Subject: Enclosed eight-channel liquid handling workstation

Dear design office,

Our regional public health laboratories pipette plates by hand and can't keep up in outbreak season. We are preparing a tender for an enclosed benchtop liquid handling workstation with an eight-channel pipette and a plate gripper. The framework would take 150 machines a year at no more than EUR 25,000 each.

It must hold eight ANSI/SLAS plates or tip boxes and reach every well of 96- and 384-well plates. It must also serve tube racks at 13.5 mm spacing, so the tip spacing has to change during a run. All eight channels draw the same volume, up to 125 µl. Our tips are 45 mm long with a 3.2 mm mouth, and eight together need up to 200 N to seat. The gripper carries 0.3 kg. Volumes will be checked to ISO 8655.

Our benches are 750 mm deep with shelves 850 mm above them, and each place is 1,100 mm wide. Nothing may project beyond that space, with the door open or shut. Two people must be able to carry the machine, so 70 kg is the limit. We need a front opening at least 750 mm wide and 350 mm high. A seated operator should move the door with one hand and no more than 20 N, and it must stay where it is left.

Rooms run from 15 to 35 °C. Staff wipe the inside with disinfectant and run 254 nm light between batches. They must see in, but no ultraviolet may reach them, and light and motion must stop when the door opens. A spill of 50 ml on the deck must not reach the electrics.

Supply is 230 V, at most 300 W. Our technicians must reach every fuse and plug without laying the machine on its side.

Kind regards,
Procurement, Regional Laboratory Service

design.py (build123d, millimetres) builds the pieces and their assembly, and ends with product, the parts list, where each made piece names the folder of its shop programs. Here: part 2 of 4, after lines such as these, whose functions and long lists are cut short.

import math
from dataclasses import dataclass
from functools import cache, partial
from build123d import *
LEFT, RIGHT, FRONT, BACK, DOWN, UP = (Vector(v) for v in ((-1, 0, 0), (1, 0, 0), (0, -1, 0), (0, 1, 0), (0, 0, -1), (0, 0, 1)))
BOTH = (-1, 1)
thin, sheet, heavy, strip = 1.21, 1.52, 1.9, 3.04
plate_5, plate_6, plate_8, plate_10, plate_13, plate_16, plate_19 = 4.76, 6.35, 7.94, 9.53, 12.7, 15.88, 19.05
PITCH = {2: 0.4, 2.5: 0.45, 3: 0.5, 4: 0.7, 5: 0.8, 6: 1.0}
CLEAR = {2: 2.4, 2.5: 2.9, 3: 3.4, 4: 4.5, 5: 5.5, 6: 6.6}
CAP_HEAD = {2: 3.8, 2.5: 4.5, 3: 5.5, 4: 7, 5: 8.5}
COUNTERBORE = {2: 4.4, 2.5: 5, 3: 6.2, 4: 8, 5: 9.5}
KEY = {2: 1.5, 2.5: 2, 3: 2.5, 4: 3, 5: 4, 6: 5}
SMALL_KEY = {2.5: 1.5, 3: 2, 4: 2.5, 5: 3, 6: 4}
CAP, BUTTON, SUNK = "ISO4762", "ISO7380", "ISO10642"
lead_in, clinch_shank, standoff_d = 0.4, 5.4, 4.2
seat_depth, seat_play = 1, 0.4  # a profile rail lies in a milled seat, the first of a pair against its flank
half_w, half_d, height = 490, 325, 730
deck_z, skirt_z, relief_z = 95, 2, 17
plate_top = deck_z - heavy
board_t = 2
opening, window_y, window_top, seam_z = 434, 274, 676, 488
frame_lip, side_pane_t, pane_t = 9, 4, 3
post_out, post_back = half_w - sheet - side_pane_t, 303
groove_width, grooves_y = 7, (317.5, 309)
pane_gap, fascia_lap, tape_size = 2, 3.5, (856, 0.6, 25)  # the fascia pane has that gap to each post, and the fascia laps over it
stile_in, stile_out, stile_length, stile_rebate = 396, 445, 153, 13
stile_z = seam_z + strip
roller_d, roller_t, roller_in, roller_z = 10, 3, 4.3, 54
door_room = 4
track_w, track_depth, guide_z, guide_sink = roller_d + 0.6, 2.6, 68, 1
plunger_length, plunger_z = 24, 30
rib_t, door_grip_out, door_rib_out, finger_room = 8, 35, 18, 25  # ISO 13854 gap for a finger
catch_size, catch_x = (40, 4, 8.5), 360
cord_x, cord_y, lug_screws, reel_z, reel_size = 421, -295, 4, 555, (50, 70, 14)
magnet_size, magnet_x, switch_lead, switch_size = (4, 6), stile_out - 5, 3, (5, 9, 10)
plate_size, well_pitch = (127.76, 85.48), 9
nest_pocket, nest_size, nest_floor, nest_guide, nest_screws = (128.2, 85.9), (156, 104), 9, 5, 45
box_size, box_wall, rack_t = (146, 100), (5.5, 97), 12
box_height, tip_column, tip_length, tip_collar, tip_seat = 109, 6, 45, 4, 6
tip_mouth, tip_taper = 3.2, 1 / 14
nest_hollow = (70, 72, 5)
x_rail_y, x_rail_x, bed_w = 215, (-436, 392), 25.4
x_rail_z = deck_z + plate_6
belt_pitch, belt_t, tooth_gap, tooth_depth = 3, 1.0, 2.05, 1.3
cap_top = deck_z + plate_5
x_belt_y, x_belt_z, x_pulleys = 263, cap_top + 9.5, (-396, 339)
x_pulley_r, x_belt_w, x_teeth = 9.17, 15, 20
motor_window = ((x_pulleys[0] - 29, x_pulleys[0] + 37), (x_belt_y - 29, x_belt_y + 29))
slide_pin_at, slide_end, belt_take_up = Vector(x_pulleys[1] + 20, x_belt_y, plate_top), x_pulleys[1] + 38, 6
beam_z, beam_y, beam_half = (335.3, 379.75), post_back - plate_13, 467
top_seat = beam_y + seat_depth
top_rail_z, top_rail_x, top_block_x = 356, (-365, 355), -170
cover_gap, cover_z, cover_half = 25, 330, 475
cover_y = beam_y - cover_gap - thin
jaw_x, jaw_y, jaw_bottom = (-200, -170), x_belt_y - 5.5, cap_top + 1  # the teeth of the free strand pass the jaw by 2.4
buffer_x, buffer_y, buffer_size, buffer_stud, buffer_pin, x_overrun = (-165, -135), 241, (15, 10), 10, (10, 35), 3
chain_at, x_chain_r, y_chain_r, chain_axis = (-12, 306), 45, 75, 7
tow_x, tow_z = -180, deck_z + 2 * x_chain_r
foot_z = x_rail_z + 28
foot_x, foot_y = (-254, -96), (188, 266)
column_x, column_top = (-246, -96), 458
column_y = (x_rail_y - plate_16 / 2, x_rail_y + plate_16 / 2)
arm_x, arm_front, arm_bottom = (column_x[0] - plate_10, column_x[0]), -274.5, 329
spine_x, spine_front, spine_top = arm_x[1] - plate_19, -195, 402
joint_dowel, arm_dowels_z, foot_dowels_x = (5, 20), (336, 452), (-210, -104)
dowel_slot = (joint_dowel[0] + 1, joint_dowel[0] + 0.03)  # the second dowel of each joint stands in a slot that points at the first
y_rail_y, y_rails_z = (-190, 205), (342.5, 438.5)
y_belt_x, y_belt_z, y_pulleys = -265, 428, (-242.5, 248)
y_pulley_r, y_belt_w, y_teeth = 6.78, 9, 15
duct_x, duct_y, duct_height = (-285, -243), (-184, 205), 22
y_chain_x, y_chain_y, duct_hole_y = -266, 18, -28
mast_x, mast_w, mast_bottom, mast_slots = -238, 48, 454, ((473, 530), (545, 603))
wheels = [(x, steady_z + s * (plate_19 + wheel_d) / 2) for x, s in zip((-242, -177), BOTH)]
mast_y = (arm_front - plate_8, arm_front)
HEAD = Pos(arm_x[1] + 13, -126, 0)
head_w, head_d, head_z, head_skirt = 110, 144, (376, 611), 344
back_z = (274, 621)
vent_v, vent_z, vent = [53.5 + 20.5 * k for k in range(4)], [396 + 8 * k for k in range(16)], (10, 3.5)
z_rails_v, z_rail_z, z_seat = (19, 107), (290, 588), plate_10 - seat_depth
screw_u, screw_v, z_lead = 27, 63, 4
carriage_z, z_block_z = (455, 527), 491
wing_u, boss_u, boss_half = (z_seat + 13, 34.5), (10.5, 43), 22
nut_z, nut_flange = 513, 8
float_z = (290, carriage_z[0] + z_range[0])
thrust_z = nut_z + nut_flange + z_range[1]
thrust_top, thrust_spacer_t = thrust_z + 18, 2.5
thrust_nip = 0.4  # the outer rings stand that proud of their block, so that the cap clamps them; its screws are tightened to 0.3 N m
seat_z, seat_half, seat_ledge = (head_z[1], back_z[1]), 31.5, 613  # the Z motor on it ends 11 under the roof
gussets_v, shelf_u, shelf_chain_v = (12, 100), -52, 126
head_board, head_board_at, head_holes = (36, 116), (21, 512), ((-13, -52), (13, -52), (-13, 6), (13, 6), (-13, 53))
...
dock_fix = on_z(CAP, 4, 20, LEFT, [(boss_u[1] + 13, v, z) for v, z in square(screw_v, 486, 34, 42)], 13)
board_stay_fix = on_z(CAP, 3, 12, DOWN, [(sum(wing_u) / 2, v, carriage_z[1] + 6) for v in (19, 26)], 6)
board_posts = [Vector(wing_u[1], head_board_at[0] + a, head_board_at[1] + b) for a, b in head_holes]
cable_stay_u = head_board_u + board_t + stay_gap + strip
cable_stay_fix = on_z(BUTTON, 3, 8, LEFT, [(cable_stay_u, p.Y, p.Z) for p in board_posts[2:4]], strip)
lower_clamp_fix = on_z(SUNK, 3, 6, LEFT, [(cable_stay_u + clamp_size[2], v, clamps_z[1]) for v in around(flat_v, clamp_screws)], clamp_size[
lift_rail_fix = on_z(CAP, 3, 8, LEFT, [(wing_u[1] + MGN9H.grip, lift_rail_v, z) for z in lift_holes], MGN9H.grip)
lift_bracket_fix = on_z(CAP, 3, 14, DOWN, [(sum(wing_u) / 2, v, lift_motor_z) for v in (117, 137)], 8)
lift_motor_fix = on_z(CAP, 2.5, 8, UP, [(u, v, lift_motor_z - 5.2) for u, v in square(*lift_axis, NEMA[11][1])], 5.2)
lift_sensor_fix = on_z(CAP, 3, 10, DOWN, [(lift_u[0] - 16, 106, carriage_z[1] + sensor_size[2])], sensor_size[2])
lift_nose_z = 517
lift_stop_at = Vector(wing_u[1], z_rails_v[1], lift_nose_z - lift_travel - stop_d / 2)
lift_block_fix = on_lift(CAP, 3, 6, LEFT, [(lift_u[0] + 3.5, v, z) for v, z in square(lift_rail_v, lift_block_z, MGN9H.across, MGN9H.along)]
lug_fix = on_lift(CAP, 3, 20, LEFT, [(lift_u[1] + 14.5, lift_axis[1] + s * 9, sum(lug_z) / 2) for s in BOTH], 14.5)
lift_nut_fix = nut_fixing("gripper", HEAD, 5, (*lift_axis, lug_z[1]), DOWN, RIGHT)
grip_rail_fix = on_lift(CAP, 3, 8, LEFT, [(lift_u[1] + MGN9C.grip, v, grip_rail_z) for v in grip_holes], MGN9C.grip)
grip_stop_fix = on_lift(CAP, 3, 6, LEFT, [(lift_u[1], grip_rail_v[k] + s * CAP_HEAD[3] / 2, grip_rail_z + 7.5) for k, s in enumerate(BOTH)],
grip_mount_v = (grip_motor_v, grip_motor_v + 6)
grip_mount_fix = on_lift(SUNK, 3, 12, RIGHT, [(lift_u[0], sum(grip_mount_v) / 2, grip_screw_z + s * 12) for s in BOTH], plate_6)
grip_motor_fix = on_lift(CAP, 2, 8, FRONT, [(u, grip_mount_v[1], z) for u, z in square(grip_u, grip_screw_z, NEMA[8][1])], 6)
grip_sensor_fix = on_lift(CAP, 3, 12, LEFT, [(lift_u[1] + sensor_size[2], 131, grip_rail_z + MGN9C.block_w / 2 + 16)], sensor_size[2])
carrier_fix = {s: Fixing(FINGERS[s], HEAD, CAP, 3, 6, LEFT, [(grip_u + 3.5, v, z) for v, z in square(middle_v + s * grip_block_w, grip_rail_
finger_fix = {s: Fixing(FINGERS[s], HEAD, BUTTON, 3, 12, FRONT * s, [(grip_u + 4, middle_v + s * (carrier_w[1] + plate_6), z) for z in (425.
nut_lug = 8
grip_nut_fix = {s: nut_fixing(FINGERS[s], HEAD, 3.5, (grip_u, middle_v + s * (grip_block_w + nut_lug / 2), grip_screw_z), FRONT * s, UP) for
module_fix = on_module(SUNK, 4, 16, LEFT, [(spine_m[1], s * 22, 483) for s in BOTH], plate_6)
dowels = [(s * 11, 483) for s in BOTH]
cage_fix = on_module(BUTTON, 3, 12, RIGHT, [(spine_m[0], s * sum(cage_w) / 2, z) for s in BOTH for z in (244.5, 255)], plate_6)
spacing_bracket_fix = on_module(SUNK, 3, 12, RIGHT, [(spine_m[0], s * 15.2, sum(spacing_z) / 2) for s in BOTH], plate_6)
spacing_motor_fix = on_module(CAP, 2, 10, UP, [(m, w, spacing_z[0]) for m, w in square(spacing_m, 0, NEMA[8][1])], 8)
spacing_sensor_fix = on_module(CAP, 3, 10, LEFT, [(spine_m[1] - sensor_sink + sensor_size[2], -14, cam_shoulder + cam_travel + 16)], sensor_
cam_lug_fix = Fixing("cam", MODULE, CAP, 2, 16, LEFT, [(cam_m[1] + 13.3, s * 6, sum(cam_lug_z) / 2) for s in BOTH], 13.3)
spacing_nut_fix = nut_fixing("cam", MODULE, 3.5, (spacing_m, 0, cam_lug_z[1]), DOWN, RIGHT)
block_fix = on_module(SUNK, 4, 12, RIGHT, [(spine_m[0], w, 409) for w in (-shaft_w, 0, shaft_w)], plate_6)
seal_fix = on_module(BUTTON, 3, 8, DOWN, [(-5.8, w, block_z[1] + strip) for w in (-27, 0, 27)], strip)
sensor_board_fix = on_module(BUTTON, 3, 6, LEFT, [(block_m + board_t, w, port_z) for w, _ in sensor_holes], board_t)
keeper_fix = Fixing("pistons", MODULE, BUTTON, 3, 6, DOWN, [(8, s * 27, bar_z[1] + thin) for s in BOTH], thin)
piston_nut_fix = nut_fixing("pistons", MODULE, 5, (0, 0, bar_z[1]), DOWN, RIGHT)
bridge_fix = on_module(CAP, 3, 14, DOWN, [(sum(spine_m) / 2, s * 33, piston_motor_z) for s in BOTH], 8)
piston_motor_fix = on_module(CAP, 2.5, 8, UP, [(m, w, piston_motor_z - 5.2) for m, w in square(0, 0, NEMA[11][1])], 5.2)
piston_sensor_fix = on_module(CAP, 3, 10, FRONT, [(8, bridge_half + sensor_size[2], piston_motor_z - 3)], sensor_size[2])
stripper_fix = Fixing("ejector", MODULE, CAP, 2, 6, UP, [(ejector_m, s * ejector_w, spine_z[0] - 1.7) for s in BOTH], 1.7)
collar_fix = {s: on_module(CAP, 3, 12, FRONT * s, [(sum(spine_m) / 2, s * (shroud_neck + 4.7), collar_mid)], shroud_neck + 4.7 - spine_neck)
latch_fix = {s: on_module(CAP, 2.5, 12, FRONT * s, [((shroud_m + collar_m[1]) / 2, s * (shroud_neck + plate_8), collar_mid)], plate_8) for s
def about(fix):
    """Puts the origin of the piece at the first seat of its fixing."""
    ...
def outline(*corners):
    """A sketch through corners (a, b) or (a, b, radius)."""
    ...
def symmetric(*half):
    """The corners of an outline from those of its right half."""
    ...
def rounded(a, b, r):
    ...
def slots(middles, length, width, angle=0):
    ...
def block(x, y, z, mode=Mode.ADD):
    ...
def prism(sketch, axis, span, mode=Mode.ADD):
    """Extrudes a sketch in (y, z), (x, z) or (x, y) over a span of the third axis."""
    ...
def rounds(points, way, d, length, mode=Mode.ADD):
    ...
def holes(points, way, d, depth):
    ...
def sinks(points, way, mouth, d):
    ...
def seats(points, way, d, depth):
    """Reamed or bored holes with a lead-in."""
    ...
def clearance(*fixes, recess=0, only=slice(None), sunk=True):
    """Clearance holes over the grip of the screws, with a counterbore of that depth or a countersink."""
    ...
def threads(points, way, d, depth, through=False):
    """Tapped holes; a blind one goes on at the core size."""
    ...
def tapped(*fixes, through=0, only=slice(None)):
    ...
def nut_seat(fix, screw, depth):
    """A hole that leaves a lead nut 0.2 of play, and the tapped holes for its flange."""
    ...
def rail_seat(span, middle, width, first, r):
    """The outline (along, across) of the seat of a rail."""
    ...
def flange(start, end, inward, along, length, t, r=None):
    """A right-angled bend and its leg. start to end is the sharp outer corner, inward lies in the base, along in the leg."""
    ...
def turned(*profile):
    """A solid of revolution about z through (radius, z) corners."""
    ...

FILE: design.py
def ledge(depth):
    with BuildPart() as part:
        prism(outline(*symmetric((stile_in - 1, 0), (stile_in - 1, depth, 10))), "z", (0, rib_t))
    return part.part


def make_door_grip():
    """Stiffens the lower leaf from outside. It stands 25 proud of the fascia, and overhangs the plinth when the door is shut"""
    return ledge(door_grip_out)


def make_door_rib():
    """Stiffens the upper leaf from inside, where it backs the lower one"""
    return ledge(door_rib_out)


def make_door_cap():
    """Lies on the upper leaf and reaches over the lower to just short of the fascia pane, so that no lamp light gets out between them"""
    with BuildPart() as part:
        prism(rounded(around(0, 2 * (opening - door_room)), (grooves_y[1] + tape_size[1] + pane_t + 0.8 - half_d, plate_6 / 2), 1), "z", (0, rib_t))
    return part.part


def make_door_catch():
    """Two at the top of the lower leaf meet two at the foot of the upper, so that the lower can't shut alone"""
    with BuildPart() as part:
        prism(rounded(around(0, catch_size[0]), (0, catch_size[2]), 1), "y", (0, catch_size[1]))
    return part.part


def make_door_stile():
    """Holds the pane in a rebate, with elastic glue. At the left it takes two rollers: in its inner face on the upper leaf, standing out of its outer face on the lower.
    It also takes two spring plungers, and on the lower leaf a switch magnet and a lug"""
    w, half, face = stile_out - stile_in, stile_length / 2, plate_6 / 2
    floor = face - roller_t - 0.6
    with BuildPart() as part:
        block((-w, 0), around(0, plate_6), (-half, half))
        block((-w, stile_rebate - w), (face - pane_t, face), (-half, half), Mode.SUBTRACT)
        for z, level, out in ((roller_z, floor, BACK), (guide_z, guide_sink - face, FRONT)):
            prism(slots([(0, s * z) for s in BOTH], 2 * roller_in + roller_d + 1, roller_d + 1), "y", (level, face * out.Y), Mode.SUBTRACT)
            seats([(-roller_in, level, s * z) for s in BOTH], -out, 2.99, face + level * out.Y)
        seats([(0, 0, s * plunger_z) for s in BOTH], LEFT, 3.98, plunger_length)
        holes([(magnet_x - stile_out, face, 0)], FRONT, magnet_size[0] + 0.1, plate_6)
        for s in BOTH:
            threads([(cord_x - stile_out + t * lug_screws, 0, s * half) for t in BOTH], DOWN * s, 3, 8)
    return part.part


def make_door_lug():
    """Carries the upper leaf and hangs on the cord of a balancer. The two balancers lift 17 N of the door's 23 N (11 N once the upper leaf is on its stops),
    and the four plungers hold the rest with 11 N of friction"""
    fix = door_lug_fix[1]
    with BuildPart() as part, about(fix):
        prism(rounded(around(cord_x, 17), (-grooves_y[0] - 4.5, cord_y + 5), 2), "z", (seam_z, stile_z))
        clearance(fix)
        holes([(cord_x, cord_y, seam_z)], UP, 1.5, strip)
        sinks([(cord_x, cord_y, seam_z)], UP, 5.5, 1.5)
    return part.part


ejector_spring = dict(wire=0.6, outer=5.8, active_coils=22, fitted_length=clip_z - spring_floor, free_length=43)


def coil(wire, outer, fitted_length, **_):
    return turned((outer / 2 - wire, 0), (outer / 2, 0), (outer / 2, fitted_length), (outer / 2 - wire, fitted_length))


# Deck
def make_nest():
    """Pocket for an ANSI/SLAS microplate: four corner guides with 45 degree lead-ins, on a recessed base."""
    (a, b), (p, q), top = (v / 2 for v in nest_size), (v / 2 for v in nest_pocket), nest_floor + nest_guide
    with BuildPart() as part:
        prism(rounded((-a, a), (-b, b), 3), "z", (3, top))
        prism(rounded((8 - a, a - 8), (8 - b, b - 8), 6), "z", (0, 3))
        prism(rounded(around(0, nest_hollow[0]), around(0, nest_hollow[1]), 8), "z", (0, nest_hollow[2]), Mode.SUBTRACT)
        prism(outline(*symmetric((p, nest_floor), (p, top - 2), (p + 2, top))), "y", (-q, q), Mode.SUBTRACT)
        prism(outline(*symmetric((q, nest_floor), (q, top - 2), (q + 2, top))), "x", (-p, p), Mode.SUBTRACT)
        block((28 - a, a - 28), (-b, b), (nest_floor, top), Mode.SUBTRACT)
        block((-a, a), (24 - b, b - 24), (nest_floor, top), Mode.SUBTRACT)
        holes([(*c, top) for c in square(0, 0, *nest_pocket)], DOWN, 9, nest_guide)
        mouths = [(s * nest_screws, 0, nest_floor) for s in BOTH]
        holes(mouths, DOWN, CLEAR[4], nest_floor)
        sinks(mouths, DOWN, 2.24 * 4, CLEAR[4])
    return part.part


box_inside = [around(0, v - 2 * thin) for v in box_size]
wells = [(x, y) for x in row((0, 0), well_pitch, 12) for y in row((0, 0), well_pitch, 8)]


def make_tip_box_base():
    """Stands in a nest on the ANSI/SLAS footprint."""
    top = box_wall[0] + 8
    with BuildPart() as part:
        prism(rounded(around(0, plate_size[0]), around(0, plate_size[1]), 3.2), "z", (0, box_wall[0]))
        prism(rounded(*box_inside, 2), "z", (box_wall[0], top))
        tapped(*box_fix.values(), only=slice(0, None, 2))
    return part.part


def make_tip_box_wall():
    """Two of these, each a long and a short side, make the box."""
    x, y = (v / 2 for v in box_size)
    with BuildPart() as part:
        block((-x, x - 2 * thin), (-y, thin - y), box_wall)
        flange((x, -y, box_wall[0]), (x, -y, box_wall[1]), LEFT, BACK, 2 * y - thin - 0.3, thin)
        clearance(box_fix[-1])
    return part.part


def make_tip_rack():
    with BuildPart() as part, Locations((0, 0, -box_wall[1])):
        prism(rounded(*box_inside, 2), "z", (box_wall[1] - 8, box_wall[1]))
        prism(rounded(around(0, box_size[0]), around(0, box_size[1]), 3), "z", (box_wall[1], box_height))
        holes([(*w, box_height) for w in wells], DOWN, 4, rack_t + 8)
        tapped(*box_fix.values(), only=slice(1, None, 2))
    return part.part


# X axis
def make_rail_bed():
    """Milled on both faces, with a shoulder for the rail. It stands on the bare deck plate, through a window in the plinth shell."""
    with BuildPart() as part, about(x_rail_fix):
        block(x_rail_x, around(x_rail_y, bed_w), (plate_top, x_rail_z))
        block(x_rail_x, (x_rail_y + HGH15.rail_w / 2, x_rail_y + bed_w / 2), (x_rail_z, x_rail_z + 1.5))
        clearance(x_rail_fix)
    return part.part


def make_motor_cap():
    """The X motor hangs from it through the deck. It is bedded in silicone, and stands higher than a spill"""
    (left, right), span = motor_window[0], (deck_z, cap_top)
    with BuildPart() as part, about(motor_cap_fix):
        prism(rounded((left - 11, right + 11), around(x_belt_y, 67), 4), "z", span)
        holes([(x_pulleys[0], x_belt_y, cap_top)], DOWN, NEMA[23][2] + 0.3, plate_5)
        holes([(*sensor_wire_hole, cap_top)], DOWN, 4, plate_5)
        clearance(motor_cap_fix)
        tapped(x_motor_fix, x_sensor_fix, through=plate_5)
    return part.part


def make_idler_slide():
    """A set screw in its end pushes on a pin in the deck, and so tensions the X belt from above"""
    span, slot_end = (deck_z, cap_top), slide_pin_at.X + (5.2 + belt_take_up) / 2
    with BuildPart() as part, about(slide_fix):
        prism(rounded((x_pulleys[1] - 9, slide_end), around(x_belt_y, 29), 3), "z", span)
        prism(slots([(s.X, s.Y) for s in slide_fix.seats], CLEAR[4] + belt_take_up, CLEAR[4]), "z", span, Mode.SUBTRACT)
        prism(slots([(slide_pin_at.X, x_belt_y)], 5.2 + belt_take_up, 5.2), "z", span, Mode.SUBTRACT)
        tapped(x_idler_fix, through=plate_5)
        threads([(slide_end, x_belt_y, sum(span) / 2)], LEFT, 3, slide_end - slot_end + 0.6, True)
    return part.part


def make_rear_beam():
    """Carries the upper X rail, which shares the overhang of the arm with the blocks on the deck.
    Beam and rear posts are tightened last, each end with the column run up to it, so that both rails lie parallel"""
    with BuildPart() as part, about(beam_fix):
        block((-beam_half, beam_half), (beam_y, post_back), beam_z)
        prism(rounded(*rail_seat(top_rail_x, top_rail_z, MGN15H.rail_w, True, 5), 5), "y", (beam_y, top_seat), Mode.SUBTRACT)
        clearance(beam_fix)
        tapped(top_rail_fix)
        threads([(s.X, beam_y, s.Z) for s in cover_fix.seats], BACK, 3, 6)
    return part.part


def make_rail_cover():
    top = beam_z[1] + thin
    with BuildPart() as part, about(cover_fix):
        block((-cover_half, cover_half), (cover_y + 2 * thin, post_back - 0.5), (beam_z[1], top))
        flange((-cover_half, cover_y, top), (cover_half, cover_y, top), BACK, DOWN, top - cover_z, thin)
        clearance(cover_fix)
    return part.part


def make_column_foot():
    with BuildPart() as part, about(foot_fix):
        prism(rounded(foot_x, foot_y, 1.5), "z", (foot_z, foot_z + plate_13))
        clearance(foot_fix, column_fix, recess=6)
        clearance(jaw_fix, buffer_lug_fix)
        seats([(foot_dowels_x[0], x_rail_y, foot_z + plate_13)], DOWN, joint_dowel[0] + 0.01, plate_13)
        prism(slots([(foot_dowels_x[1], x_rail_y)], *dowel_slot), "z", (foot_z, foot_z + plate_13), Mode.SUBTRACT)
    return part.part


def make_column():
    """Two dowels in each joint square it to foot and arm, and take the moment of a crash off the screws. Both joint faces are masked."""
    d, length = joint_dowel
    with BuildPart() as part, about(column_fix):
        prism(rounded(column_x, (foot_z + plate_13, column_top), 1), "y", column_y)
        tapped(column_fix, arm_fix, stay_fix, clip_fix, tow_fix)
        seats([(x, x_rail_y, foot_z + plate_13) for x in foot_dowels_x], UP, d - 0.01, length / 2 + 1)
        seats([(column_x[0], x_rail_y, z) for z in arm_dowels_z], RIGHT, d - 0.01, length / 2 + 1)
    return part.part


def make_column_stay():
    """Reaches under the rail cover from the column to the upper block"""
    with BuildPart() as part, about(stay_fix):
        side = outline((column_y[1], 312), (stay_y[1], 312, 2), (stay_y[1], 373), (stay_y[0], 373), (stay_y[0], 326, 5), (column_y[1], 326))
        prism(side, "x", around(top_block_x, 38))
        clearance(stay_block_fix)
        clearance(stay_fix, recess=22)
    return part.part


def make_x_belt_jaw():
    """Its grooves take nine teeth of the belt"""
    with BuildPart() as part, about(jaw_fix):
        block(jaw_x, (jaw_y, x_clamp_y[0]), (jaw_bottom, foot_z))
        gaps = slots([(x, x_belt_z - 1) for x in row(jaw_x, belt_pitch, 9)], x_belt_w + 5, tooth_gap, 90)
        prism(gaps, "y", (x_clamp_y[0] - tooth_depth, x_clamp_y[0]), Mode.SUBTRACT)
        tapped(jaw_fix, x_clamp_fix)
    return part.part


def make_x_belt_clamp():
    """Keeps the rear strand in the jaw"""
    with BuildPart() as part, about(x_clamp_fix):
        block(jaw_x, x_clamp_y, (jaw_bottom, x_belt_z + 18))
        block(jaw_x, (x_clamp_y[0], x_clamp_y[0] + belt_t - 0.1), (jaw_bottom, x_belt_z + x_belt_w / 2 + 1), Mode.SUBTRACT)
        clearance(x_clamp_fix)
    return part.part


def make_buffer_lug():
    """Hangs between the X blocks and the belt, and carries the buffers of both ends of the travel"""
    with BuildPart() as part, about(buffer_lug_fix):
        block(buffer_x, around(buffer_y, plate_16), (jaw_bottom, foot_z))
        tapped(buffer_lug_fix)
        for at, s in zip(buffers_at, BOTH):
            threads([at], LEFT * s, 4, buffer_stud + 1.5)
    return part.part


def make_chain_bracket():
    """Tows the upper run of the X cable chain"""
    left, right = around(tow_x, 30)
    with BuildPart() as part, about(tow_fix):
        block((left, right), (column_y[1] + 2 * strip, chain_at[1] + 9), (tow_z - strip, tow_z))
        flange((left, column_y[1], tow_z), (right, column_y[1], tow_z), BACK, DOWN, 33, strip)
        clearance(tow_fix)
        tapped(x_tow_fix, through=strip)
    return part.part


# Y axis
def make_arm():
    """A spine on its left keeps it from twisting when tips are seated. The rail seats and the joint with the column are cut in one set-up, and masked.
    The Y motor sits in slots behind the column, and is drawn back to tension the belt."""
    rear, step, face = y_pulleys[1] + 25, 392, (arm_x[1], arm_x[1] + seat_depth)
    with BuildPart() as part, about(arm_fix):
        side = outline((arm_front, arm_bottom), (column_y[1], arm_bottom), (column_y[1], step, 8), (rear, step, 3), (rear, column_top, 3), (arm_front, column_top))
        prism(side, "x", arm_x)
        prism(outline((spine_front, arm_bottom), (column_y[1], arm_bottom), (column_y[1], spine_top), (spine_front, spine_top, 20)), "x", (spine_x, arm_x[0]))
        block(face, (arm_front, column_y[0] - 0.5), (arm_bottom, column_top))
        for k, z in enumerate(y_rails_z):
            prism(rounded(*rail_seat((y_rail_y[0], column_y[0]), z, MGN12H.rail_w, k == 0, 5), 5), "x", face, Mode.SUBTRACT)
        clearance(arm_fix, recess=plate_10)
        seats([(arm_x[1], x_rail_y, arm_dowels_z[0])], LEFT, joint_dowel[0] + 0.01, plate_19)
        prism(slots([(x_rail_y, arm_dowels_z[1])], *dowel_slot, 90), "x", arm_x, Mode.SUBTRACT)
        prism(slots([(s.Y, s.Z) for s in y_motor_fix.seats], 7.4, CLEAR[3]), "x", arm_x, Mode.SUBTRACT)
        prism(slots([(y_pulleys[1], y_belt_z)], 26.4, NEMA[17][2] + 0.4), "x", arm_x, Mode.SUBTRACT)
        tapped(y_rail_fix, y_idler_fix, y_sensor_fix, duct_fix, mast_foot_fix, arm_clip_fix)
        threads(y_stops_at, RIGHT, 4, 6.2)
    return part.part

def make_cable_duct():
    with BuildPart() as part, about(duct_fix):
        block((duct_x[0] + 2 * thin, duct_x[1] - 2 * thin), duct_y, (column_top, column_top + thin))
        for x, inward in zip(duct_x, (RIGHT, LEFT)):
            flange((x, duct_y[0], column_top), (x, duct_y[1], column_top), inward, UP, duct_height, thin)
        clearance(duct_fix, y_chain_fix)
        prism(slots([(y_chain_x - 3, duct_hole_y)], 44, 16, 90), "z", (column_top, column_top + thin), Mode.SUBTRACT)
    return part.part


def make_mast_foot():
    with BuildPart() as part, about(mast_foot_fix):
        y, z = arm_front, column_top
        prism(outline((y, z), (-195, z), (-195, z + 6), (y + 12, z + 6, 6), (y + 12, 523, 3), (y, 523)), "x", (arm_x[0] - 1.5, arm_x[1]))
        clearance(mast_foot_fix, mast_fix)
    return part.part


def make_mast():
    """Steadies the end of the arm by a roller on each side of the steady rail. Its head lies behind the fascia"""
    left, right = around(mast_x, mast_w)
    reach, top = wheels[1]
    with BuildPart() as part, about(mast_fix):
        edge = [(left + 12, mast_bottom, 12), (right - 12, mast_bottom, 12), (right, 480, 40), (right, top - 14, 8), (reach + 14, top - 14, 13), (reach + 14, top + 14, 13)]
        prism(outline(*edge, (left, top + 14, 20), (left, 495, 60)), "y", mast_y)
        for low, high in mast_slots:
            prism(slots([(mast_x, (low + high) / 2)], high - low, 17, 90), "y", mast_y, Mode.SUBTRACT)
        tapped(mast_fix)
        tapped(wheel_fix, through=plate_8)
    return part.part


def make_y_belt_bracket():
    """Reaches under the arm and round its spine, from the back plate to the lower strand"""
    inner, outer, nose = spine_x - HEAD.position.X - 1.5, y_belt_u - 13.5, y_belt_u + 7
    with BuildPart() as part, about(y_bracket_fix):
        side = outline((0, 306), (0, 326), (inner, 326, 3.5), (inner, spine_top + 3, 3.5), (nose, spine_top + 3), (nose, y_strand), (outer, y_strand), (outer, 306, 6))
        prism(side, "y", around(y_clamp_v, plate_19))
        tapped(y_bracket_fix, y_clamp_fix)
    return part.part


def make_y_belt_clamp():
    """Its grooves take five teeth of the belt"""
    with BuildPart() as part, about(y_clamp_fix):
        span = around(y_clamp_v, plate_19)
        block((y_belt_u - 13.5, y_belt_u + 7), span, (y_strand, y_strand + 4))
        block(around(y_belt_u, y_belt_w + 2), span, (y_strand, y_strand + belt_t - 0.1), Mode.SUBTRACT)
        gaps = slots([(y_belt_u, v) for v in row(span, belt_pitch, 5)], y_belt_w + 2, tooth_gap)
        prism(gaps, "z", (y_strand, y_strand + belt_t + tooth_depth), Mode.SUBTRACT)
        clearance(y_clamp_fix)
    return part.part


# Z axis
def make_back_plate():
    """Both rail seats are cut in one set-up. They are masked, with the seats of the Y blocks and of the bearing blocks."""
    with BuildPart() as part, about(y_block_fix):
        prism(rounded((sheet, head_d - sheet), back_z, 1), "x", (0, plate_10))
        for low, high in ((365, 455), (470, 550)):
            prism(rounded(around(screw_v - 2, 46), (low, high), 10), "x", (0, plate_10), Mode.SUBTRACT)
        for k, v in enumerate(z_rails_v):
            prism(rounded(*rail_seat(z_rail_z, v, MGN12H.rail_w, k == 0, 1.7)[::-1], 1.7), "x", (z_seat, plate_10), Mode.SUBTRACT)
        clearance(y_block_fix, recess=4)
        prism(rounded(around(screw_v, 2 * seat_half + 9), (seat_ledge, back_z[1] + 9), 4), "x", (0, plate_10), Mode.SUBTRACT)
        clearance(y_bracket_fix, float_fix, thrust_fix, gusset_fix, cable_arm_fix)
        tapped(z_rail_fix, through=z_seat)
        tapped(rail_end_fix, z_sensor_fix, z_driver_fix, through=plate_10)
        tapped(seat_fix, *head_cover_fix.values())
        holes([(0, *trunk_port)], RIGHT, bush_size["head"][1], plate_10)
    return part.part


def make_rail_end():
    with BuildPart() as part:
        prism(rounded((-7, 7), (-7.5, 7.5), 1), "x", (0, 10))
        holes([(10, 0, 0)], LEFT, CLEAR[3], 10)
        holes([(10, 0, 0)], LEFT, COUNTERBORE[3], 3.5)
    return part.part


def make_float_block():
    """Holds the floating bearing of the ball screw, and is the lower stop of Z."""
    with BuildPart() as part, about(float_fix):
        prism(rounded((plate_10, 38), around(screw_v, 32), 1), "z", float_z)
        seats([(screw_u, screw_v, float_z[1])], DOWN, 16, 9)
        holes([(screw_u, screw_v, float_z[1])], DOWN, 12, 13)
        tapped(float_fix)
    return part.part


def make_thrust_block():
    """Holds the bearing pair that takes the force of seating tips, and is the upper stop of Z"""
    top = thrust_top - thrust_nip
    with BuildPart() as part, about(thrust_fix):
        prism(rounded((plate_10, 42), around(screw_v, 2 * boss_half), 1), "z", (thrust_z, top))
        seats([(screw_u, screw_v, top)], DOWN, 22, 14 - thrust_nip)
        holes([(screw_u, screw_v, thrust_top)], DOWN, 17, 18)
        tapped(thrust_fix, thrust_cap_fix)
    return part.part


def make_thrust_cap():
    with BuildPart() as part, about(thrust_cap_fix):
        prism(rounded((plate_10 + 2, 42), around(screw_v, 2 * boss_half), 3), "z", (thrust_top, thrust_top + strip))
        holes([(screw_u, screw_v, thrust_top)], UP, 18, strip)
        clearance(thrust_cap_fix)
    return part.part


def make_thrust_spacer():
    return turned((4.05, 0), (5.8, 0), (6, 0.2), (6, thrust_spacer_t - 0.2), (5.8, thrust_spacer_t), (4.05, thrust_spacer_t))


def make_motor_seat():
    """NEMA 23 face: pilot 38.1, holes on a 47.14 square. It lies in a notch of the back plate, with a shoulder against its face."""
    with BuildPart() as part, about(seat_fix):
        prism(rounded(around(screw_u, 2 * seat_half), around(screw_v, 2 * seat_half), 3), "z", seat_z)
        block((screw_u - seat_half, plate_10), around(screw_v, 2 * seat_half), (seat_z[0], seat_ledge), Mode.SUBTRACT)
        seats([(screw_u, screw_v, seat_z[1])], DOWN, NEMA[23][2] + 0.1, 3)
        holes([(screw_u, screw_v, seat_z[1])], DOWN, 26, seat_z[1] - seat_z[0])
        clearance(seat_fix)
        tapped(z_motor_fix, through=seat_z[1] - seat_ledge, only=slice(2))
        tapped(z_motor_fix, through=seat_z[1] - seat_z[0], only=slice(2, 4))
    return part.part


def make_z_carriage():
    """Bridges the two Z blocks and holds the ball nut, in a notch that takes the thrust block at the top of the stroke; a ledge beside the nut comes up to the home sensor"""
    low = (carriage_z[0], nut_z)
    with BuildPart() as part, about(z_block_fix):
        block(wing_u, (4, head_d - 3), carriage_z)
        block(wing_u, around(screw_v, 2 * boss_half + 2), (nut_z, carriage_z[1]), Mode.SUBTRACT)
        block(boss_u, around(screw_v, 2 * boss_half), low)
        block((boss_u[0], wing_u[0]), (z_sensor_fix.seats[0].Y - 3, screw_v), low)
        seats([(screw_u, screw_v, nut_z)], DOWN, 22.1, 29)
        holes([(screw_u, screw_v, nut_z)], DOWN, 14, nut_z - carriage_z[0])
        clearance(z_block_fix, recess=4)
        tapped(ball_nut_fix, board_stay_fix, dock_fix, lift_rail_fix, lift_bracket_fix, lift_sensor_fix)
        threads(board_posts[:-1], LEFT, 3, 7)
        threads([lift_stop_at], LEFT, 4, 6.5)
    return part.part


def make_board_stay():
    """Backs the top of the head board, where the trunk is plugged in"""
    post, low = board_posts[-1], carriage_z[1]
    (front, rear), top, toe = around(post.Y, 8), post.Z + 4, 30.5
    with BuildPart() as part, about(board_stay_fix):
        prism(outline((front, low), (toe, low), (toe, low + 6), (rear, low + 6, 3.5), (rear, top, 2), (front, top, 2)), "x", wing_u)
        clearance(board_stay_fix)
        threads([post], LEFT, 3, 7)
    return part.part


def make_cable_arm():
    """Leads the flat cable from the back plate round the head board, and holds the standing end of its loop"""
    (low, top), edge = cable_arm_z, 2 * strip
    (front, rear), foot = around(flat_v, clamp_size[0]), clamps_z[0] - clamp_size[1] / 2
    with BuildPart() as part, about(cable_arm_fix):
        block((plate_10 + edge, cable_arm_u - edge), (cable_arm_v - strip, cable_arm_v), cable_arm_z)
        flange((plate_10, cable_arm_v, low), (plate_10, cable_arm_v, top), RIGHT, FRONT, cable_arm_v - cable_arm_fix.seats[0].Y + 5, strip)
        flange((cable_arm_u, cable_arm_v, low), (cable_arm_u, cable_arm_v, top), LEFT, FRONT, cable_arm_v - rear, strip)
        prism(outline((front, foot, 2), (rear, foot, 2), (rear, top), (front, top, 2)), "x", (cable_arm_u - strip, cable_arm_u))
        tapped(cable_arm_fix, upper_clamp_fix, through=strip)
    return part.part


def make_cable_stay():
    """Stands on two spacers over the head board, and holds the moving end of the loop, so that the plug carries nothing"""
    front, rear = cable_stay_fix.seats
    with BuildPart() as part, about(cable_stay_fix):
        prism(rounded((front.Y - 4.5, rear.Y + 4.5), (front.Z - 4.5, clamps_z[1] + clamp_size[1] / 2), 2), "x", (cable_stay_u - strip, cable_stay_u))
        clearance(cable_stay_fix)
        tapped(lower_clamp_fix, through=strip)
    return part.part


def make_cable_clamp():
    """Its groove squeezes the flat cable by 0.2"""
    long, wide, thick = clamp_size
    with BuildPart() as part, about(upper_clamp_fix):
        prism(rounded(around(flat_v, long), around(clamps_z[0], wide), 1), "x", (cable_arm_u, cable_arm_u + thick))
        block((cable_arm_u, cable_arm_u + flat_size[1] - 0.2), around(flat_v, flat_size[0] + 0.5), around(clamps_z[0], wide), Mode.SUBTRACT)
        clearance(upper_clamp_fix)
    return part.part


def make_chain_gusset():
    top = head_z[1] - strip
    with BuildPart() as part, about(gusset_fix):
        prism(outline((0, top), (shelf_u, top), (shelf_u, top - 7), (-29, top - 7, 3.5), (-26, 595, 3), (-17, 593, 6), (-9, 584, 3), (0, 584)), "y", (gussets_v[0], gussets_v[0] + plate_13))
        tapped(gusset_fix, only=slice(2))
        tapped(shelf_fix, through=7, only=slice(1))
        tapped(shelf_fix, only=slice(1, 2))
    return part.part


def make_chain_shelf():
    with BuildPart() as part, about(shelf_fix):
        prism(rounded((shelf_u, 0), (gussets_v[0], head_d - 3), 2), "z", (head_z[1] - strip, head_z[1]))
        prism(rounded((-43, -7), (52, 96), 8), "z", (head_z[1] - strip, head_z[1]), Mode.SUBTRACT)
        clearance(shelf_fix)
        tapped(y_tow_fix, through=strip)
    return part.part


def make_head_cover():
    r, (low, top) = 3, head_z
    edge = r + sheet
    with BuildPart() as part, about(head_cover_fix[-1]):
        block((head_w - sheet, head_w), (edge, head_d - edge), (low, top - edge))
        cheek = outline((0, head_skirt), (31, head_skirt, 30), (87, low, 45), (head_w - edge - 1, low), (head_w - edge - 1, top), (0, top))
        for v, inward in ((0, BACK), (head_d, FRONT)):
            flange((head_w, v, low), (head_w, v, top - edge), inward, LEFT, edge + 1, sheet, r)
            prism(cheek, "y", (v, v + inward.Y * sheet))
        flange((head_w, edge, top), (head_w, head_d - edge, top), DOWN, LEFT, edge + 1, sheet, r)
        near, far = sheet + 0.3, head_d - sheet - 0.3
        notch = [(plate_10 + 0.5, screw_v + 14), (screw_u + 16, screw_v + 14, 10), (screw_u + 16, screw_v - 14, 10), (plate_10 + 0.5, screw_v - 14)]
        prism(outline((plate_10 + 0.5, near), (head_w - edge - 1, near), (head_w - edge - 1, far), (plate_10 + 0.5, far), *notch), "z", (top - sheet, top))
        prism(slots([(v, z) for v in vent_v for z in vent_z], *vent), "x", (head_w - sheet, head_w), Mode.SUBTRACT)
        clearance(*head_cover_fix.values())
    return part.part


def make_head_board():
    with BuildPart() as part:
        prism(rounded(around(0, head_board[0]), around(0, head_board[1]), 2), "z", (0, board_t))
        holes([(*p, 0) for p in head_holes], UP, 3.2, board_t)
    return part.part


def make_module_dock():
    """The pipette module sits on two dowels and comes off with two screws"""
    with BuildPart() as part, about(dock_fix):
        prism(rounded((40, 100), (458, 518), 3), "x", dock_u)
        holes([(dock_u[0], screw_v, z) for z in (468, 503)], RIGHT, 16, dock_u[1] - dock_u[0])
        clearance(dock_fix, recess=17)
        threads([(dock_u[1], middle_v + s.Y, s.Z) for s in module_fix.seats], LEFT, 4, 11)
        seats([(dock_u[1], middle_v + w, z) for w, z in dowels], LEFT, 3.99, 8)
    return part.part


# Gripper
def make_lift_bracket():
    """NEMA 11 face: pilot 22, holes on a 23 square"""
    with BuildPart() as part, about(lift_bracket_fix):
        prism(rounded((wing_u[0] + 1, lift_axis[0] + 15.5), around(lift_axis[1], 31), 2), "z", (carriage_z[1], lift_motor_z))
        seats([(*lift_axis, lift_motor_z)], DOWN, NEMA[11][2] + 0.1, 8)
        clearance(lift_bracket_fix)
        clearance(lift_motor_fix, recess=3)
    return part.part


def make_lift_plate():
    """The tab on its top comes before the home sensor"""
    top, rear, bar, flag = carriage_z[1], head_d - 2.3, (392, 452), carriage_z[1] + 7
    with BuildPart() as part, about(lift_block_fix):
        side = [(head_d - rear, bar[0], 3), (rear, bar[0], 3), (rear, top), (109.5, top, 1.3), (109.5, flag), (102, flag)]
        side += [(102, lift_nose_z), (113.5, lift_nose_z, 2.5), (113.5, bar[1], 5), (head_d - rear, bar[1], 2)]
        prism(outline(*side), "x", lift_u)
        clearance(lift_block_fix, recess=4)
        clearance(grip_mount_fix)
        tapped(lug_fix, grip_rail_fix, grip_stop_fix, grip_sensor_fix, through=plate_6)
    return part.part


def make_lift_lug():
    with BuildPart() as part, about(lug_fix):
        prism(rounded((lift_u[1], lift_axis[0] + 9), around(lift_axis[1], 27), 1), "z", lug_z)
        nut_seat(lift_nut_fix, 5, lug_z[1] - lug_z[0])
        clearance(lug_fix, recess=4)
    return part.part


def make_grip_motor_mount():
    """NEMA 8 face: pilot 15, holes on a 16 square"""
    with BuildPart() as part, about(grip_mount_fix):
        prism(rounded((lift_u[1], grip_u + 10.3), around(grip_screw_z, 31), 1), "y", grip_mount_v)
        axis = [(grip_u, grip_motor_v, grip_screw_z)]
        seats(axis, BACK, NEMA[8][2] + 0.1, 2)
        holes(axis, BACK, 9, grip_motor_fix.grip)
        clearance(grip_motor_fix)
        tapped(grip_mount_fix)
    return part.part


def make_finger_carrier():
    """Its bar passes over the grip motor, and the narrow lug under it holds the nut"""
    fix, middle = carrier_fix[-1], middle_v - grip_block_w
    span, lug = around(middle, carrier_w[1] - carrier_w[0]), around(middle, nut_lug)
    low, knee, top = grip_screw_z - 8, grip_screw_z + 11, grip_rail_z + 12
    with BuildPart() as part, about(fix):
        front = outline((lug[0], low), (lug[1], low), (lug[1], knee, 1.7), (span[1], knee), (span[1], top), (span[0], top), (span[0], knee), (lug[0], knee, 1.7))
        prism(front, "x", (grip_u, grip_u + 8))
        block((grip_u - 7, grip_u), lug, (low, grip_screw_z + 8))
        nut_seat(grip_nut_fix[-1], 3.5, nut_lug)
        sinks([(grip_u, lug[1], grip_screw_z)], FRONT, LEAD_NUT[3.5][0] + 0.2 + 2 * lead_in, LEAD_NUT[3.5][0] + 0.2)
        for v, way in zip(span, (BACK, FRONT)):
            threads([(s.X, v, s.Z) for s in finger_fix[-1].seats], way, 3, 7)
        clearance(fix, recess=5)
    return part.part


def make_finger():
    """Symmetric through its thickness, so that one piece serves front and rear."""
    (low, bar, knee), leg = finger_z, (grip_u - 3.5, grip_u + 8.5)
    with BuildPart() as part:
        side = [(42, low, 1), (finger_tip, low), (finger_tip, bar), (58, bar, 3.5), (58, knee - 12, 4), (leg[1], knee - 2, 4), (leg[1], 448, 2)]
        side += [(grip_u + 0.3, 448, 2), (grip_u + 0.3, 427, 4), (leg[0], 420, 4), (leg[0], knee, 3.5), (42, knee, 1)]
        with Locations((-finger_fix[1].seats[0].X, 0, -finger_fix[1].seats[0].Z)):
            prism(outline(*side), "y", around(0, plate_6))
            holes([(s.X, -plate_6 / 2, s.Z) for s in finger_fix[1].seats], BACK, CLEAR[3], plate_6)
            holes([(grip_u, -plate_6 / 2, grip_screw_z)], BACK, 4.2, plate_6)
    return part.part


def make_finger_pad():
    """Covers the gripping face and the tip. Silicone of 60 Shore A, held by silicone adhesive"""
    with BuildPart() as part:
        prism(outline((-44, 0), (0, 0), (0, -plate_6), (3, -plate_6), (3, pad_t), (-44, pad_t)), "z", around(0, 8))
    return part.part


# Pipette module
def make_module_spine():
    """Its two slots guide the cam and end its travel."""
    sensor = spacing_sensor_fix.seats[0]
    with BuildPart() as part, about(module_fix):
        half = [(cage_w[1], spine_z[0]), (cage_w[1], cage_top), (spine_neck, 300, 14), (spine_neck, 386, 5), (block_half, 386, 2), (block_half, spine_z[1])]
        prism(outline(*symmetric(*half)), "x", spine_m)
        prism(slots([(0, z) for z in cam_guides_z], 2 * cam_travel + 3.06, 3.06, 90), "x", spine_m, Mode.SUBTRACT)
        prism(rounded(around(sensor.Y, sensor_size[1] + 0.4), (sensor.Z - 16, sensor.Z + 8), 1.7), "x", (spine_m[1] - sensor_sink, spine_m[1]), Mode.SUBTRACT)
        clearance(module_fix, cage_fix, spacing_bracket_fix, block_fix)
        seats([(spine_m[0], w, z) for w, z in dowels], RIGHT, 4.03, plate_6)
        tapped(spacing_sensor_fix, through=plate_6 - sensor_sink)
        tapped(bridge_fix, *collar_fix.values())
    return part.part


def make_nozzle_cage():
    """The four rods slide in, and the shroud keeps them there. Its ledge takes the force of seating tips off them."""
    (inner, outer), low, ledge_z = cage_w, spine_z[0], nozzle_carrier_z[1] + 0.1
    with BuildPart() as part, about(cage_fix):
        prism(outline(*symmetric((inner, ledge_z, 2.45), (inner, low), (outer, low), (outer, cage_top))), "x", (spine_m[1], cage_m))
        room = symmetric((inner, low), (inner, ledge_z + 1.4), (cage_notch, ledge_z + 1.4, 1.7), (cage_notch, cage_top))
        prism(outline(*room), "x", (spine_m[1], ledge_m), Mode.SUBTRACT)
        for s in BOTH:
            seats([(rod_m, s * outer, z) for z in (*rods_z, steady_rod_z)], FRONT * s, 3.01, outer - inner)
        holes([(ejector_m, s * ejector_w, cage_top) for s in BOTH], DOWN, ejector_bore + 0.1, cage_top - ledge_z)
        tapped(cage_fix)
    return part.part


nozzle_bore, nozzle_d, nozzle_shank, nozzle_waist, spigot_d = 0.8, 3.5, 2.5, 2, 1.6
shank_bore, follower_seat = 2.53, 1.98
barb_d, barb_length = 1.9, 1.7
tip_ring, ring_groove, ring_depth, tip_play = (2, 0.6), 0.9, 2.8, 0.06  # the O-ring, its groove, its depth in the tip, and the play of the taper beside it


def spigot(root, end):
    """The corners (radius, z) of a barbed spigot for an air tube, from its root to its bore."""
    way = math.copysign(1, end - root)
    back = end - way * barb_length
    return [(spigot_d / 2, root), (spigot_d / 2, back), (barb_d / 2, back), (barb_d / 2, back + way * 0.3), (spigot_d / 2 - 0.15, end), (nozzle_bore / 2, end)]


def make_nozzle_carrier():
    """The slot on the lowest rod keeps it upright. A set screw holds the nozzle, which is changed from below; the spine keeps the follower pin from backing out."""
    (back, neck, toe), (low, step, top) = nozzle_carrier_m, nozzle_carrier_z
    with BuildPart() as part, Locations((0, 0, -low)):
        prism(outline((back, low), (toe, low), (toe, step), (neck, step), (neck, top), (back, top)), "y", around(0, carrier_t))
        holes([(rod_m, -carrier_t / 2, z) for z in rods_z], BACK, slider_seat, carrier_t)
        prism(slots([(rod_m, steady_rod_z)], 4.5, 3.05, 90), "y", around(0, carrier_t), Mode.SUBTRACT)
        holes([(nozzle_m, 0, low)], UP, shank_bore, step - low)
        threads([(toe, 0, nozzle_lock_z)], LEFT, 2, 3.6, True)
        holes([(back, 0, cam_pin_z)], RIGHT, follower_seat, 3)
    return part.part


def make_carrier_bush():
    """Its middle is pressed into the carrier, and its ends pass through the two neighbours.
    The press closes the middle by 0.04 at most, so the bore is relieved there, holds the grease, and bears at its two ends only."""
    bore, r, seat, end, middle = rod_bore / 2, slider_d / 2, slider_seat / 2 + 0.015, slider_length / 2, carrier_t / 2
    relief, land = (v / 2 for v in slider_relief)
    half = [(relief, land), (bore, land), (bore, end), (r - 0.2, end), (r, end - 0.2), (r, middle), (seat, middle - 0.4)]
    return turned(*half, *((a, -b) for a, b in reversed(half)))


def make_nozzle():
    """Its nose finds a 125 microlitre tip within 0.8. An O-ring, squeezed by 17 % (14 to 19 over the scatter of tips), seals the tip and holds it with about 4 N;
    the taper beside it only guides, and the first shoulder squares the tip and sets its height. The second shoulder bears under the carrier, and the set screw enters the waist."""
    bore, r, shank, waist, root = (d / 2 for d in (nozzle_bore, nozzle_d, nozzle_shank, nozzle_waist, tip_ring[0]))
    shoulder, tail, lock, length = (z - nozzle_z[0] for z in (*nozzle_carrier_z[:2], nozzle_lock_z, nozzle_z[1]))
    taper = lambda z: ((tip_mouth - tip_play - tip_taper * (tip_seat - z)) / 2, z)
    low, high = around(tip_seat - ring_depth, ring_groove)
    cone = [(0.8, 0), taper(1.9), taper(low), (root, low), (root, high), taper(high), taper(tip_seat), (r, tip_seat)]
    groove = [(shank, lock - 1.05), (waist, lock - 1.05), (waist, lock + 1.05), (shank, lock + 1.05)]
    return turned((bore, 0), *cone, (r, shoulder), (shank, shoulder), *groove, (shank, tail), *spigot(tail, length))


def cam_slot(k):
    """Ends (w, z) of the slot of the channel that lies k pitches from the middle."""
    return (k * pitch_range[1], cam_pin_z - cam_travel), (k * pitch_range[0], cam_pin_z + cam_travel)


def make_spacing_cam():
    """Raised, it spreads the nozzles, and its shoulder comes up to the home sensor; lowered, it gathers them. Slots, pins and rods are greased."""
    low, wide = cam_pin_z - cam_travel - 2.5, 50.5
    with BuildPart() as part, Locations((-cam_m[0], 0, -cam_pin_z)):
        prism(outline(*symmetric((wide, low, 1), (wide, low + 4, 1), (18, cam_shoulder, 1), (9, cam_shoulder, 1.7), (9, cam_lug_z[1], 1))), "x", cam_m)
        for k in channels:
            (a, b), (c, d) = cam_slot(k)
            prism(slots([((a + c) / 2, cam_pin_z)], math.hypot(c - a, d - b) + 2.4, 2.06, math.degrees(math.atan2(d - b, c - a))), "x", cam_m, Mode.SUBTRACT)
        seats([(cam_m[1], 0, z) for z in cam_guides_z], LEFT, 2.98, strip)
        tapped(cam_lug_fix, through=strip)
    return part.part


def make_cam_lug():
    with BuildPart() as part, about(cam_lug_fix):
        prism(rounded((cam_m[1], spacing_m + 7.5), (-9, 9), 0.5), "z", cam_lug_z)
        nut_seat(spacing_nut_fix, 3.5, cam_lug_z[1] - cam_lug_z[0])
        clearance(cam_lug_fix, recess=2)
    return part.part


def make_spacing_bracket():
    with BuildPart() as part, about(spacing_bracket_fix):
        half = [(spine_m[1], 18.5), (-2.5, 18.5, 1), (-2.5, 11, 2.5), (11.4, 11, 1)]
        prism(outline(*half, *((m, -w, *r) for m, w, *r in reversed(half))), "z", spacing_z)
        seats([(spacing_m, 0, spacing_z[1])], DOWN, NEMA[8][2] + 0.1, 2)
        holes([(spacing_m, 0, spacing_z[1])], DOWN, 9, spacing_motor_fix.grip)
        clearance(spacing_motor_fix)
        tapped(spacing_bracket_fix, through=-2.5 - spine_m[1])
    return part.part


def make_cylinder_block():
    """Eight equal bores, each with an O-ring gland above, a barb below and a port to its own pressure sensor."""
    low, top = block_z
    with BuildPart() as part, about(block_fix):
        block((spine_m[1], block_m), (-block_half, block_half), block_z)
        holes([(0, w, top) for w in cylinders], DOWN, piston_d + 0.3, top - low)
        holes([(0, w, top) for w in cylinders], DOWN, gland_d, gland_length)
        sinks([(0, w, top) for w in cylinders], DOWN, gland_d + 0.5, gland_d)
        seats([(0, w, low) for w in cylinders], UP, 3, 5)
        for s in BOTH:
            prism(rounded(around(s * ejector_w, gasket_size[0] + 0.6), around(port_z, gasket_size[1] + 0.6), 1.7), "x", (block_m - gasket_seat, block_m), Mode.SUBTRACT)
        holes([(block_m, w, port_z) for w in cylinders], LEFT, 1.7, block_m - 1)
        seats([(0, s * shaft_w, top) for s in BOTH], DOWN, 3.99, 12)
        holes([(ejector_m, s * ejector_w, top) for s in BOTH], DOWN, ejector_bore, top - low)
        holes([(ejector_m, s * ejector_w, top) for s in BOTH], DOWN, ejector_spring["outer"] + 0.4, top - spring_floor)
        tapped(block_fix, seal_fix, sensor_board_fix)
    return part.part


def make_sensor_gasket():
    """Silicone of 30 Shore A, squeezed by a fifth, with a window round each of four sensors."""
    with BuildPart() as part:
        prism(rounded(around(0, gasket_size[0]), around(0, gasket_size[1]), 1.5), "z", (0, gasket_size[2]))
        for w in cylinders[4:]:
            prism(rounded(around(w - ejector_w, 3.4), around(0, 4), 0.5), "z", (0, gasket_size[2]), Mode.SUBTRACT)
    return part.part


def make_sensor_board():
    with BuildPart() as part:
        prism(rounded(around(0, sensor_board[0]), around(0, sensor_board[1]), 2), "z", (0, board_t))
        holes([(*p, 0) for p in sensor_holes], UP, 3.2, board_t)
    return part.part


def make_barb():
    """Pressed in airtight with anaerobic sealant"""
    return turned(*spigot(-1.5, -6)[::-1], (2, -1.5), (2, 0), (1.51, 0), (1.51, 4.6), (1.3, 5), (nozzle_bore / 2, 5))


def make_seal_plate():
    with BuildPart() as part, about(seal_fix):
        prism(rounded((spine_m[1] + 0.2, 5.5), (-34, 34), 1.5), "z", (block_z[1], block_z[1] + strip))
        holes([(0, w, block_z[1]) for w in cylinders], UP, piston_d + 0.4, strip)
        clearance(seal_fix)
    return part.part


piston_neck, piston_groove = 1.6, thin + 0.1


def make_piston():
    r, neck, length = piston_d / 2, bar_z[1] - piston_z[0], piston_z[1] - piston_z[0]
    groove = [(r, neck), (piston_neck / 2, neck), (piston_neck / 2, neck + piston_groove), (r, neck + piston_groove)]
    return turned((0, 0), (r - 0.3, 0), (r, 0.8), *groove, (r, length - 0.3), (r - 0.3, length), (0, length))


def make_piston_bar():
    """The ear on its rear end comes up to the home sensor."""
    with BuildPart() as part, about(keeper_fix):
        prism(rounded((-8.5, 13), (-block_half, block_half), 2), "z", bar_z)
        prism(rounded(around(piston_sensor_fix.seats[0].X, 7), (block_half - 3, block_half + 8), 1), "z", (bar_z[0], bar_z[0] + 2))
        nut_seat(piston_nut_fix, 5, bar_z[1] - bar_z[0])
        seats([(0, s * shaft_w, bar_z[1]) for s in BOTH], DOWN, 7, 10)
        holes([(0, w, bar_z[1]) for w in cylinders], DOWN, piston_d + 0.1, 10)
        tapped(keeper_fix, through=10)
    return part.part

def make_piston_keeper():
    """A comb that slides into the necks of the pistons."""
    span = (bar_z[1], bar_z[1] + thin)
    with BuildPart() as part, about(keeper_fix):
        prism(rounded((-3, 12.5), (-33.5, 33.5), 1), "z", span)
        prism(slots([(-3, w) for w in cylinders], 6 + piston_neck + 0.3, piston_neck + 0.2), "z", span, Mode.SUBTRACT)
        prism(rounded((-6, 9.2), (-5.2, 5.2), 1), "z", span, Mode.SUBTRACT)
        clearance(keeper_fix)
    return part.part


def make_guide_bush():
    """Runs on a 4 mm shaft, and is 0.03 tight in its reamed seat"""
    bore, r = bush_bore / 2, bush_d / 2
    return turned((bore, 0), (r - 0.3, 0), (r, 0.6), (r, bush_length - 0.3), (r - 0.3, bush_length), (bore, bush_length))


def make_motor_bridge():
    """Carries the piston motor, the upper ends of the guide shafts, and the sensor that sees the end of the piston bar."""
    with BuildPart() as part, about(bridge_fix):
        prism(rounded((spine_m[0], 15.5), (-bridge_half, bridge_half), 2), "z", (spine_z[1], piston_motor_z))
        seats([(0, 0, piston_motor_z)], DOWN, NEMA[11][2] + 0.1, 8)
        seats([(0, s * shaft_w, spine_z[1]) for s in BOTH], UP, 4.03, 8)
        clearance(bridge_fix)
        clearance(piston_motor_fix, recess=3)
        tapped(piston_sensor_fix)
    return part.part


ejector_length = bar_z[0] - ejector_gap - spine_z[0]


def make_ejector_rod():
    r, neck, groove, top = ejector_d / 2, clip_groove / 2, clip_z - spine_z[0], ejector_length
    with BuildPart() as part:
        add(turned((0, 0), (r, 0), (r, groove), (neck, groove), (neck, groove + 0.7), (r, groove + 0.7), (r, top - 0.4), (r - 0.4, top), (0, top)))
        threads([(0, 0, 0)], UP, 2, 5.5)
    return part.part


def make_ejector_spring():
    return coil(**ejector_spring)


def make_stripper():
    """Stepped, so that it breaks the tips loose a pair at a time; every step runs past the ends of the nozzles."""
    across, top = (-5.5, 14), spine_z[0]
    with BuildPart() as part, about(stripper_fix):
        prism(rounded(across, (-cage_w[1], cage_w[1]), 2), "z", (stripper_z + 3 * stripper_step, top))
        for k in range(3):
            block(across, around(0, 2 * (k + 1) * well_pitch), (stripper_z + k * stripper_step, top))
        prism(slots([(nozzle_m, 0)], 7 * pitch_range[1] + 5, nozzle_d + 0.3, 90), "z", (stripper_z, top), Mode.SUBTRACT)
        clearance(stripper_fix, recess=3)
    return part.part


def make_shroud():
    low, top, wide, t = spine_z[0] + 0.5, 372, cage_w[1] + 1.9, shroud_wall
    with BuildPart() as part, about(collar_fix[-1]):
        prism(outline(*symmetric((wide, low), (wide, 286.5, 10), (shroud_neck, 304.5, 18), (shroud_neck, top))), "x", (spine_m[0], shroud_m))
        fillet(part.faces().sort_by(Axis.X)[-1].edges().filter_by(lambda e: e.bounding_box().size.Z > 1), 1.2)
        room = symmetric((wide - t, low - 1), (wide - t, 285.6, 8.5), (shroud_neck - t, 303.6, 19.5), (shroud_neck - t, top + 1))
        prism(outline(*room), "x", (spine_m[0], shroud_m - t + 0.1), Mode.SUBTRACT)
        for s in BOTH:
            block((spine_m[0], spine_m[1]), (s * (spine_neck + 0.05), s * shroud_neck), collar_z)
        clearance(*collar_fix.values())
    return part.part


def make_collar_arm():
    """Symmetric top to bottom, so that one piece serves front and rear."""
    with BuildPart() as part, about(collar_fix[-1]):
        prism(rounded(collar_m, collar_z, 1), "y", (-shroud_neck - plate_8, -shroud_neck))
        clearance(collar_fix[-1], recess=4)
        clearance(latch_fix[-1])
    return part.part


def make_collar_bar():
    with BuildPart() as part, about(latch_fix[-1]):
        block((shroud_m, collar_m[1]), (-shroud_neck, shroud_neck), collar_z)
        for s in BOTH:
            prism(rounded(sorted((s * 11, s * 19)), (collar_z[0] + 2.5, collar_z[1] - 2.5), 2), "x", (shroud_m, collar_m[1]), Mode.SUBTRACT)
        tapped(*latch_fix.values())
    return part.part


# Bought parts
O = (0, 0, 0)


@cache
def make_screw(standard, d, length):
    r, tip = d / 2, 0.6 * PITCH[d]
    head = {CAP: lambda R=CAP_HEAD.get(d, 0) / 2: [(r, 0), (R, 0), (R, 0.9 * d), (0.9 * R, d), (0, d)],
            BUTTON: lambda: [(r, 0), (0.95 * d, 0), (0.95 * d, 0.08 * d), (0.75 * d, 0.36 * d), (0.42 * d, 0.55 * d), (0, 0.55 * d)],
            SUNK: lambda: [(r, -0.62 * d), (1.12 * d, 0), (0, 0)]}[standard]()
    with BuildPart() as part:
        add(turned((0, -length), (r - tip, -length), (r, tip - length), *head))
        with BuildSketch(Plane.XY.offset(head[-1][1])):
            RegularPolygon((KEY if standard == CAP else SMALL_KEY)[d] / 2, 6, major_radius=False)
        extrude(amount=-(0.55 if standard == CAP else 0.36) * d, mode=Mode.SUBTRACT)
    return part.part


def make_set_screw(d, length):
    with BuildPart() as part:
        add(turned((0, -length), (0.38 * d, -length), (d / 2, 0.12 * d - length), (d / 2, 0), (0, 0)))
        with BuildSketch():
            RegularPolygon(d / 4, 6, major_radius=False)
        extrude(amount=-d / 2, mode=Mode.SUBTRACT)
    return part.part


def make_nut(d, flats, tall, insert=0):
    with BuildPart() as part:
        with BuildSketch():
            RegularPolygon(flats / 2, 6, major_radius=False)
            Circle(d / 2, mode=Mode.SUBTRACT)
        extrude(amount=tall)
        if insert:
            add(turned((d / 2, tall), (0.47 * flats, tall), (0.4 * flats, tall + insert), (d / 2, tall + insert)))
    return part.part


def make_ring(bore, outside, tall):
    return turned((bore / 2, 0), (outside / 2, 0), (outside / 2, tall), (bore / 2, tall))


def make_pin(d, length):
    r, c = d / 2, d / 10
    return turned((0, 0), (r - c, 0), (r, c), (r, length - c), (r - c, length), (0, length))


def make_o_ring(bore, cord):
    with BuildPart() as part:
        Torus((bore + cord) / 2, cord / 2)
    return part.part


def make_e_clip():
    with BuildPart() as part:
        add(make_ring(clip_groove, 7, 0.6))
        block((-4, 0), (-1.35, 1.35), (0, 0.6), Mode.SUBTRACT)
    return part.part


def make_hex_spacer(length):
    with BuildPart() as part:
        add(make_nut(3, 5.5, length))
        rounds([(0, 0, -5)], UP, 3, 8)
    return part.part


def rail_section(g, play):
    half, top, neck = g.rail_w / 2 + play, g.rail_h + play, g.rail_w / 12
    return outline(*symmetric((half, 0), (half, 0.5 * g.rail_h), (half - neck, 0.62 * g.rail_h), (half - neck, 0.7 * g.rail_h), (half, 0.82 * g.rail_h), (half, top)))


def make_rail(g, span, places, stop=None):
    with BuildPart() as part, Locations((-span[0], 0, 0)):
        prism(rail_section(g, 0), "x", span)
        holes([(p, 0, 0) for p in places], UP, g.screw + 0.5, g.rail_h)
        holes([(p, 0, g.grip) for p in places], UP, CAP_HEAD[g.screw] + 0.5, g.rail_h)
        if stop:
            holes([(stop, 0, g.rail_h)], DOWN, 4, 8)
    return part.part


def make_runner(g):
    cap = 0.16 * g.block_l
    with BuildPart() as part:
        block(around(0, g.block_l - 2 * cap), around(0, g.block_w), (g.gap, g.block_h))
        block(around(0, g.block_l), around(0, g.block_w - 0.8), (g.gap, g.block_h - 0.5))
        prism(rail_section(g, 0.04), "x", around(0, g.block_l), Mode.SUBTRACT)
        holes([(*p, g.block_h) for p in square(0, 0, g.along, g.across)], DOWN, g.screw, g.thread)
        if g is HGH15:
            rounds([(g.block_l / 2, 0, 22.5)], RIGHT, 6, 7)
    return part.part


def make_stator(size, length, shaft, screw=0, both_ends=False):
    """The face lies at z = 0 and the shaft points up. A NEMA 23 has a flange with plain holes, the smaller ones tapped holes."""
    side, pitch, pilot, depth = NEMA[size]
    a, cut = side / 2, {23: 10, 17: 4.5, 11: 2, 8: 1}[size]
    core = symmetric((a - cut, -a), (a, cut - a), (a, a - cut), (a - cut, a))
    if size == 23:
        core = symmetric((a - cut, -a), (a - cut, cut - a, 4), (a, cut - a), (a, a - cut), (a - cut, a - cut, 4), (a - cut, a))
    with BuildPart() as part:
        prism(outline(*core), "z", (-length, 0))
        if size == 23:
            prism(rounded((-a, a), (-a, a), 3), "z", (-5, 0))
        holes([(*p, 0) for p in square(0, 0, pitch)], DOWN, screw or 5, depth)
        rounds([O], UP, pilot, 1.5)
        holes([(0, 0, 1.5)], DOWN, shaft + 0.1, length + (2 if both_ends else -1))
        holes([(0, 0, -6)], DOWN, 0.52 * side + 0.4, 0.55 * length)
    return part.part


def make_rotor(size, length, shaft, out, flat=0, back=-4):
    with BuildPart() as part:
        rounds([(0, 0, -length - back)], UP, shaft, length + back + out)
        rounds([(0, 0, -6.3)], DOWN, 0.52 * NEMA[size][0], 0.55 * length - 0.6)
        if flat:
            block((shaft / 2 - 0.5, shaft), (-shaft, shaft), (out - flat, out), Mode.SUBTRACT)
    return part.part
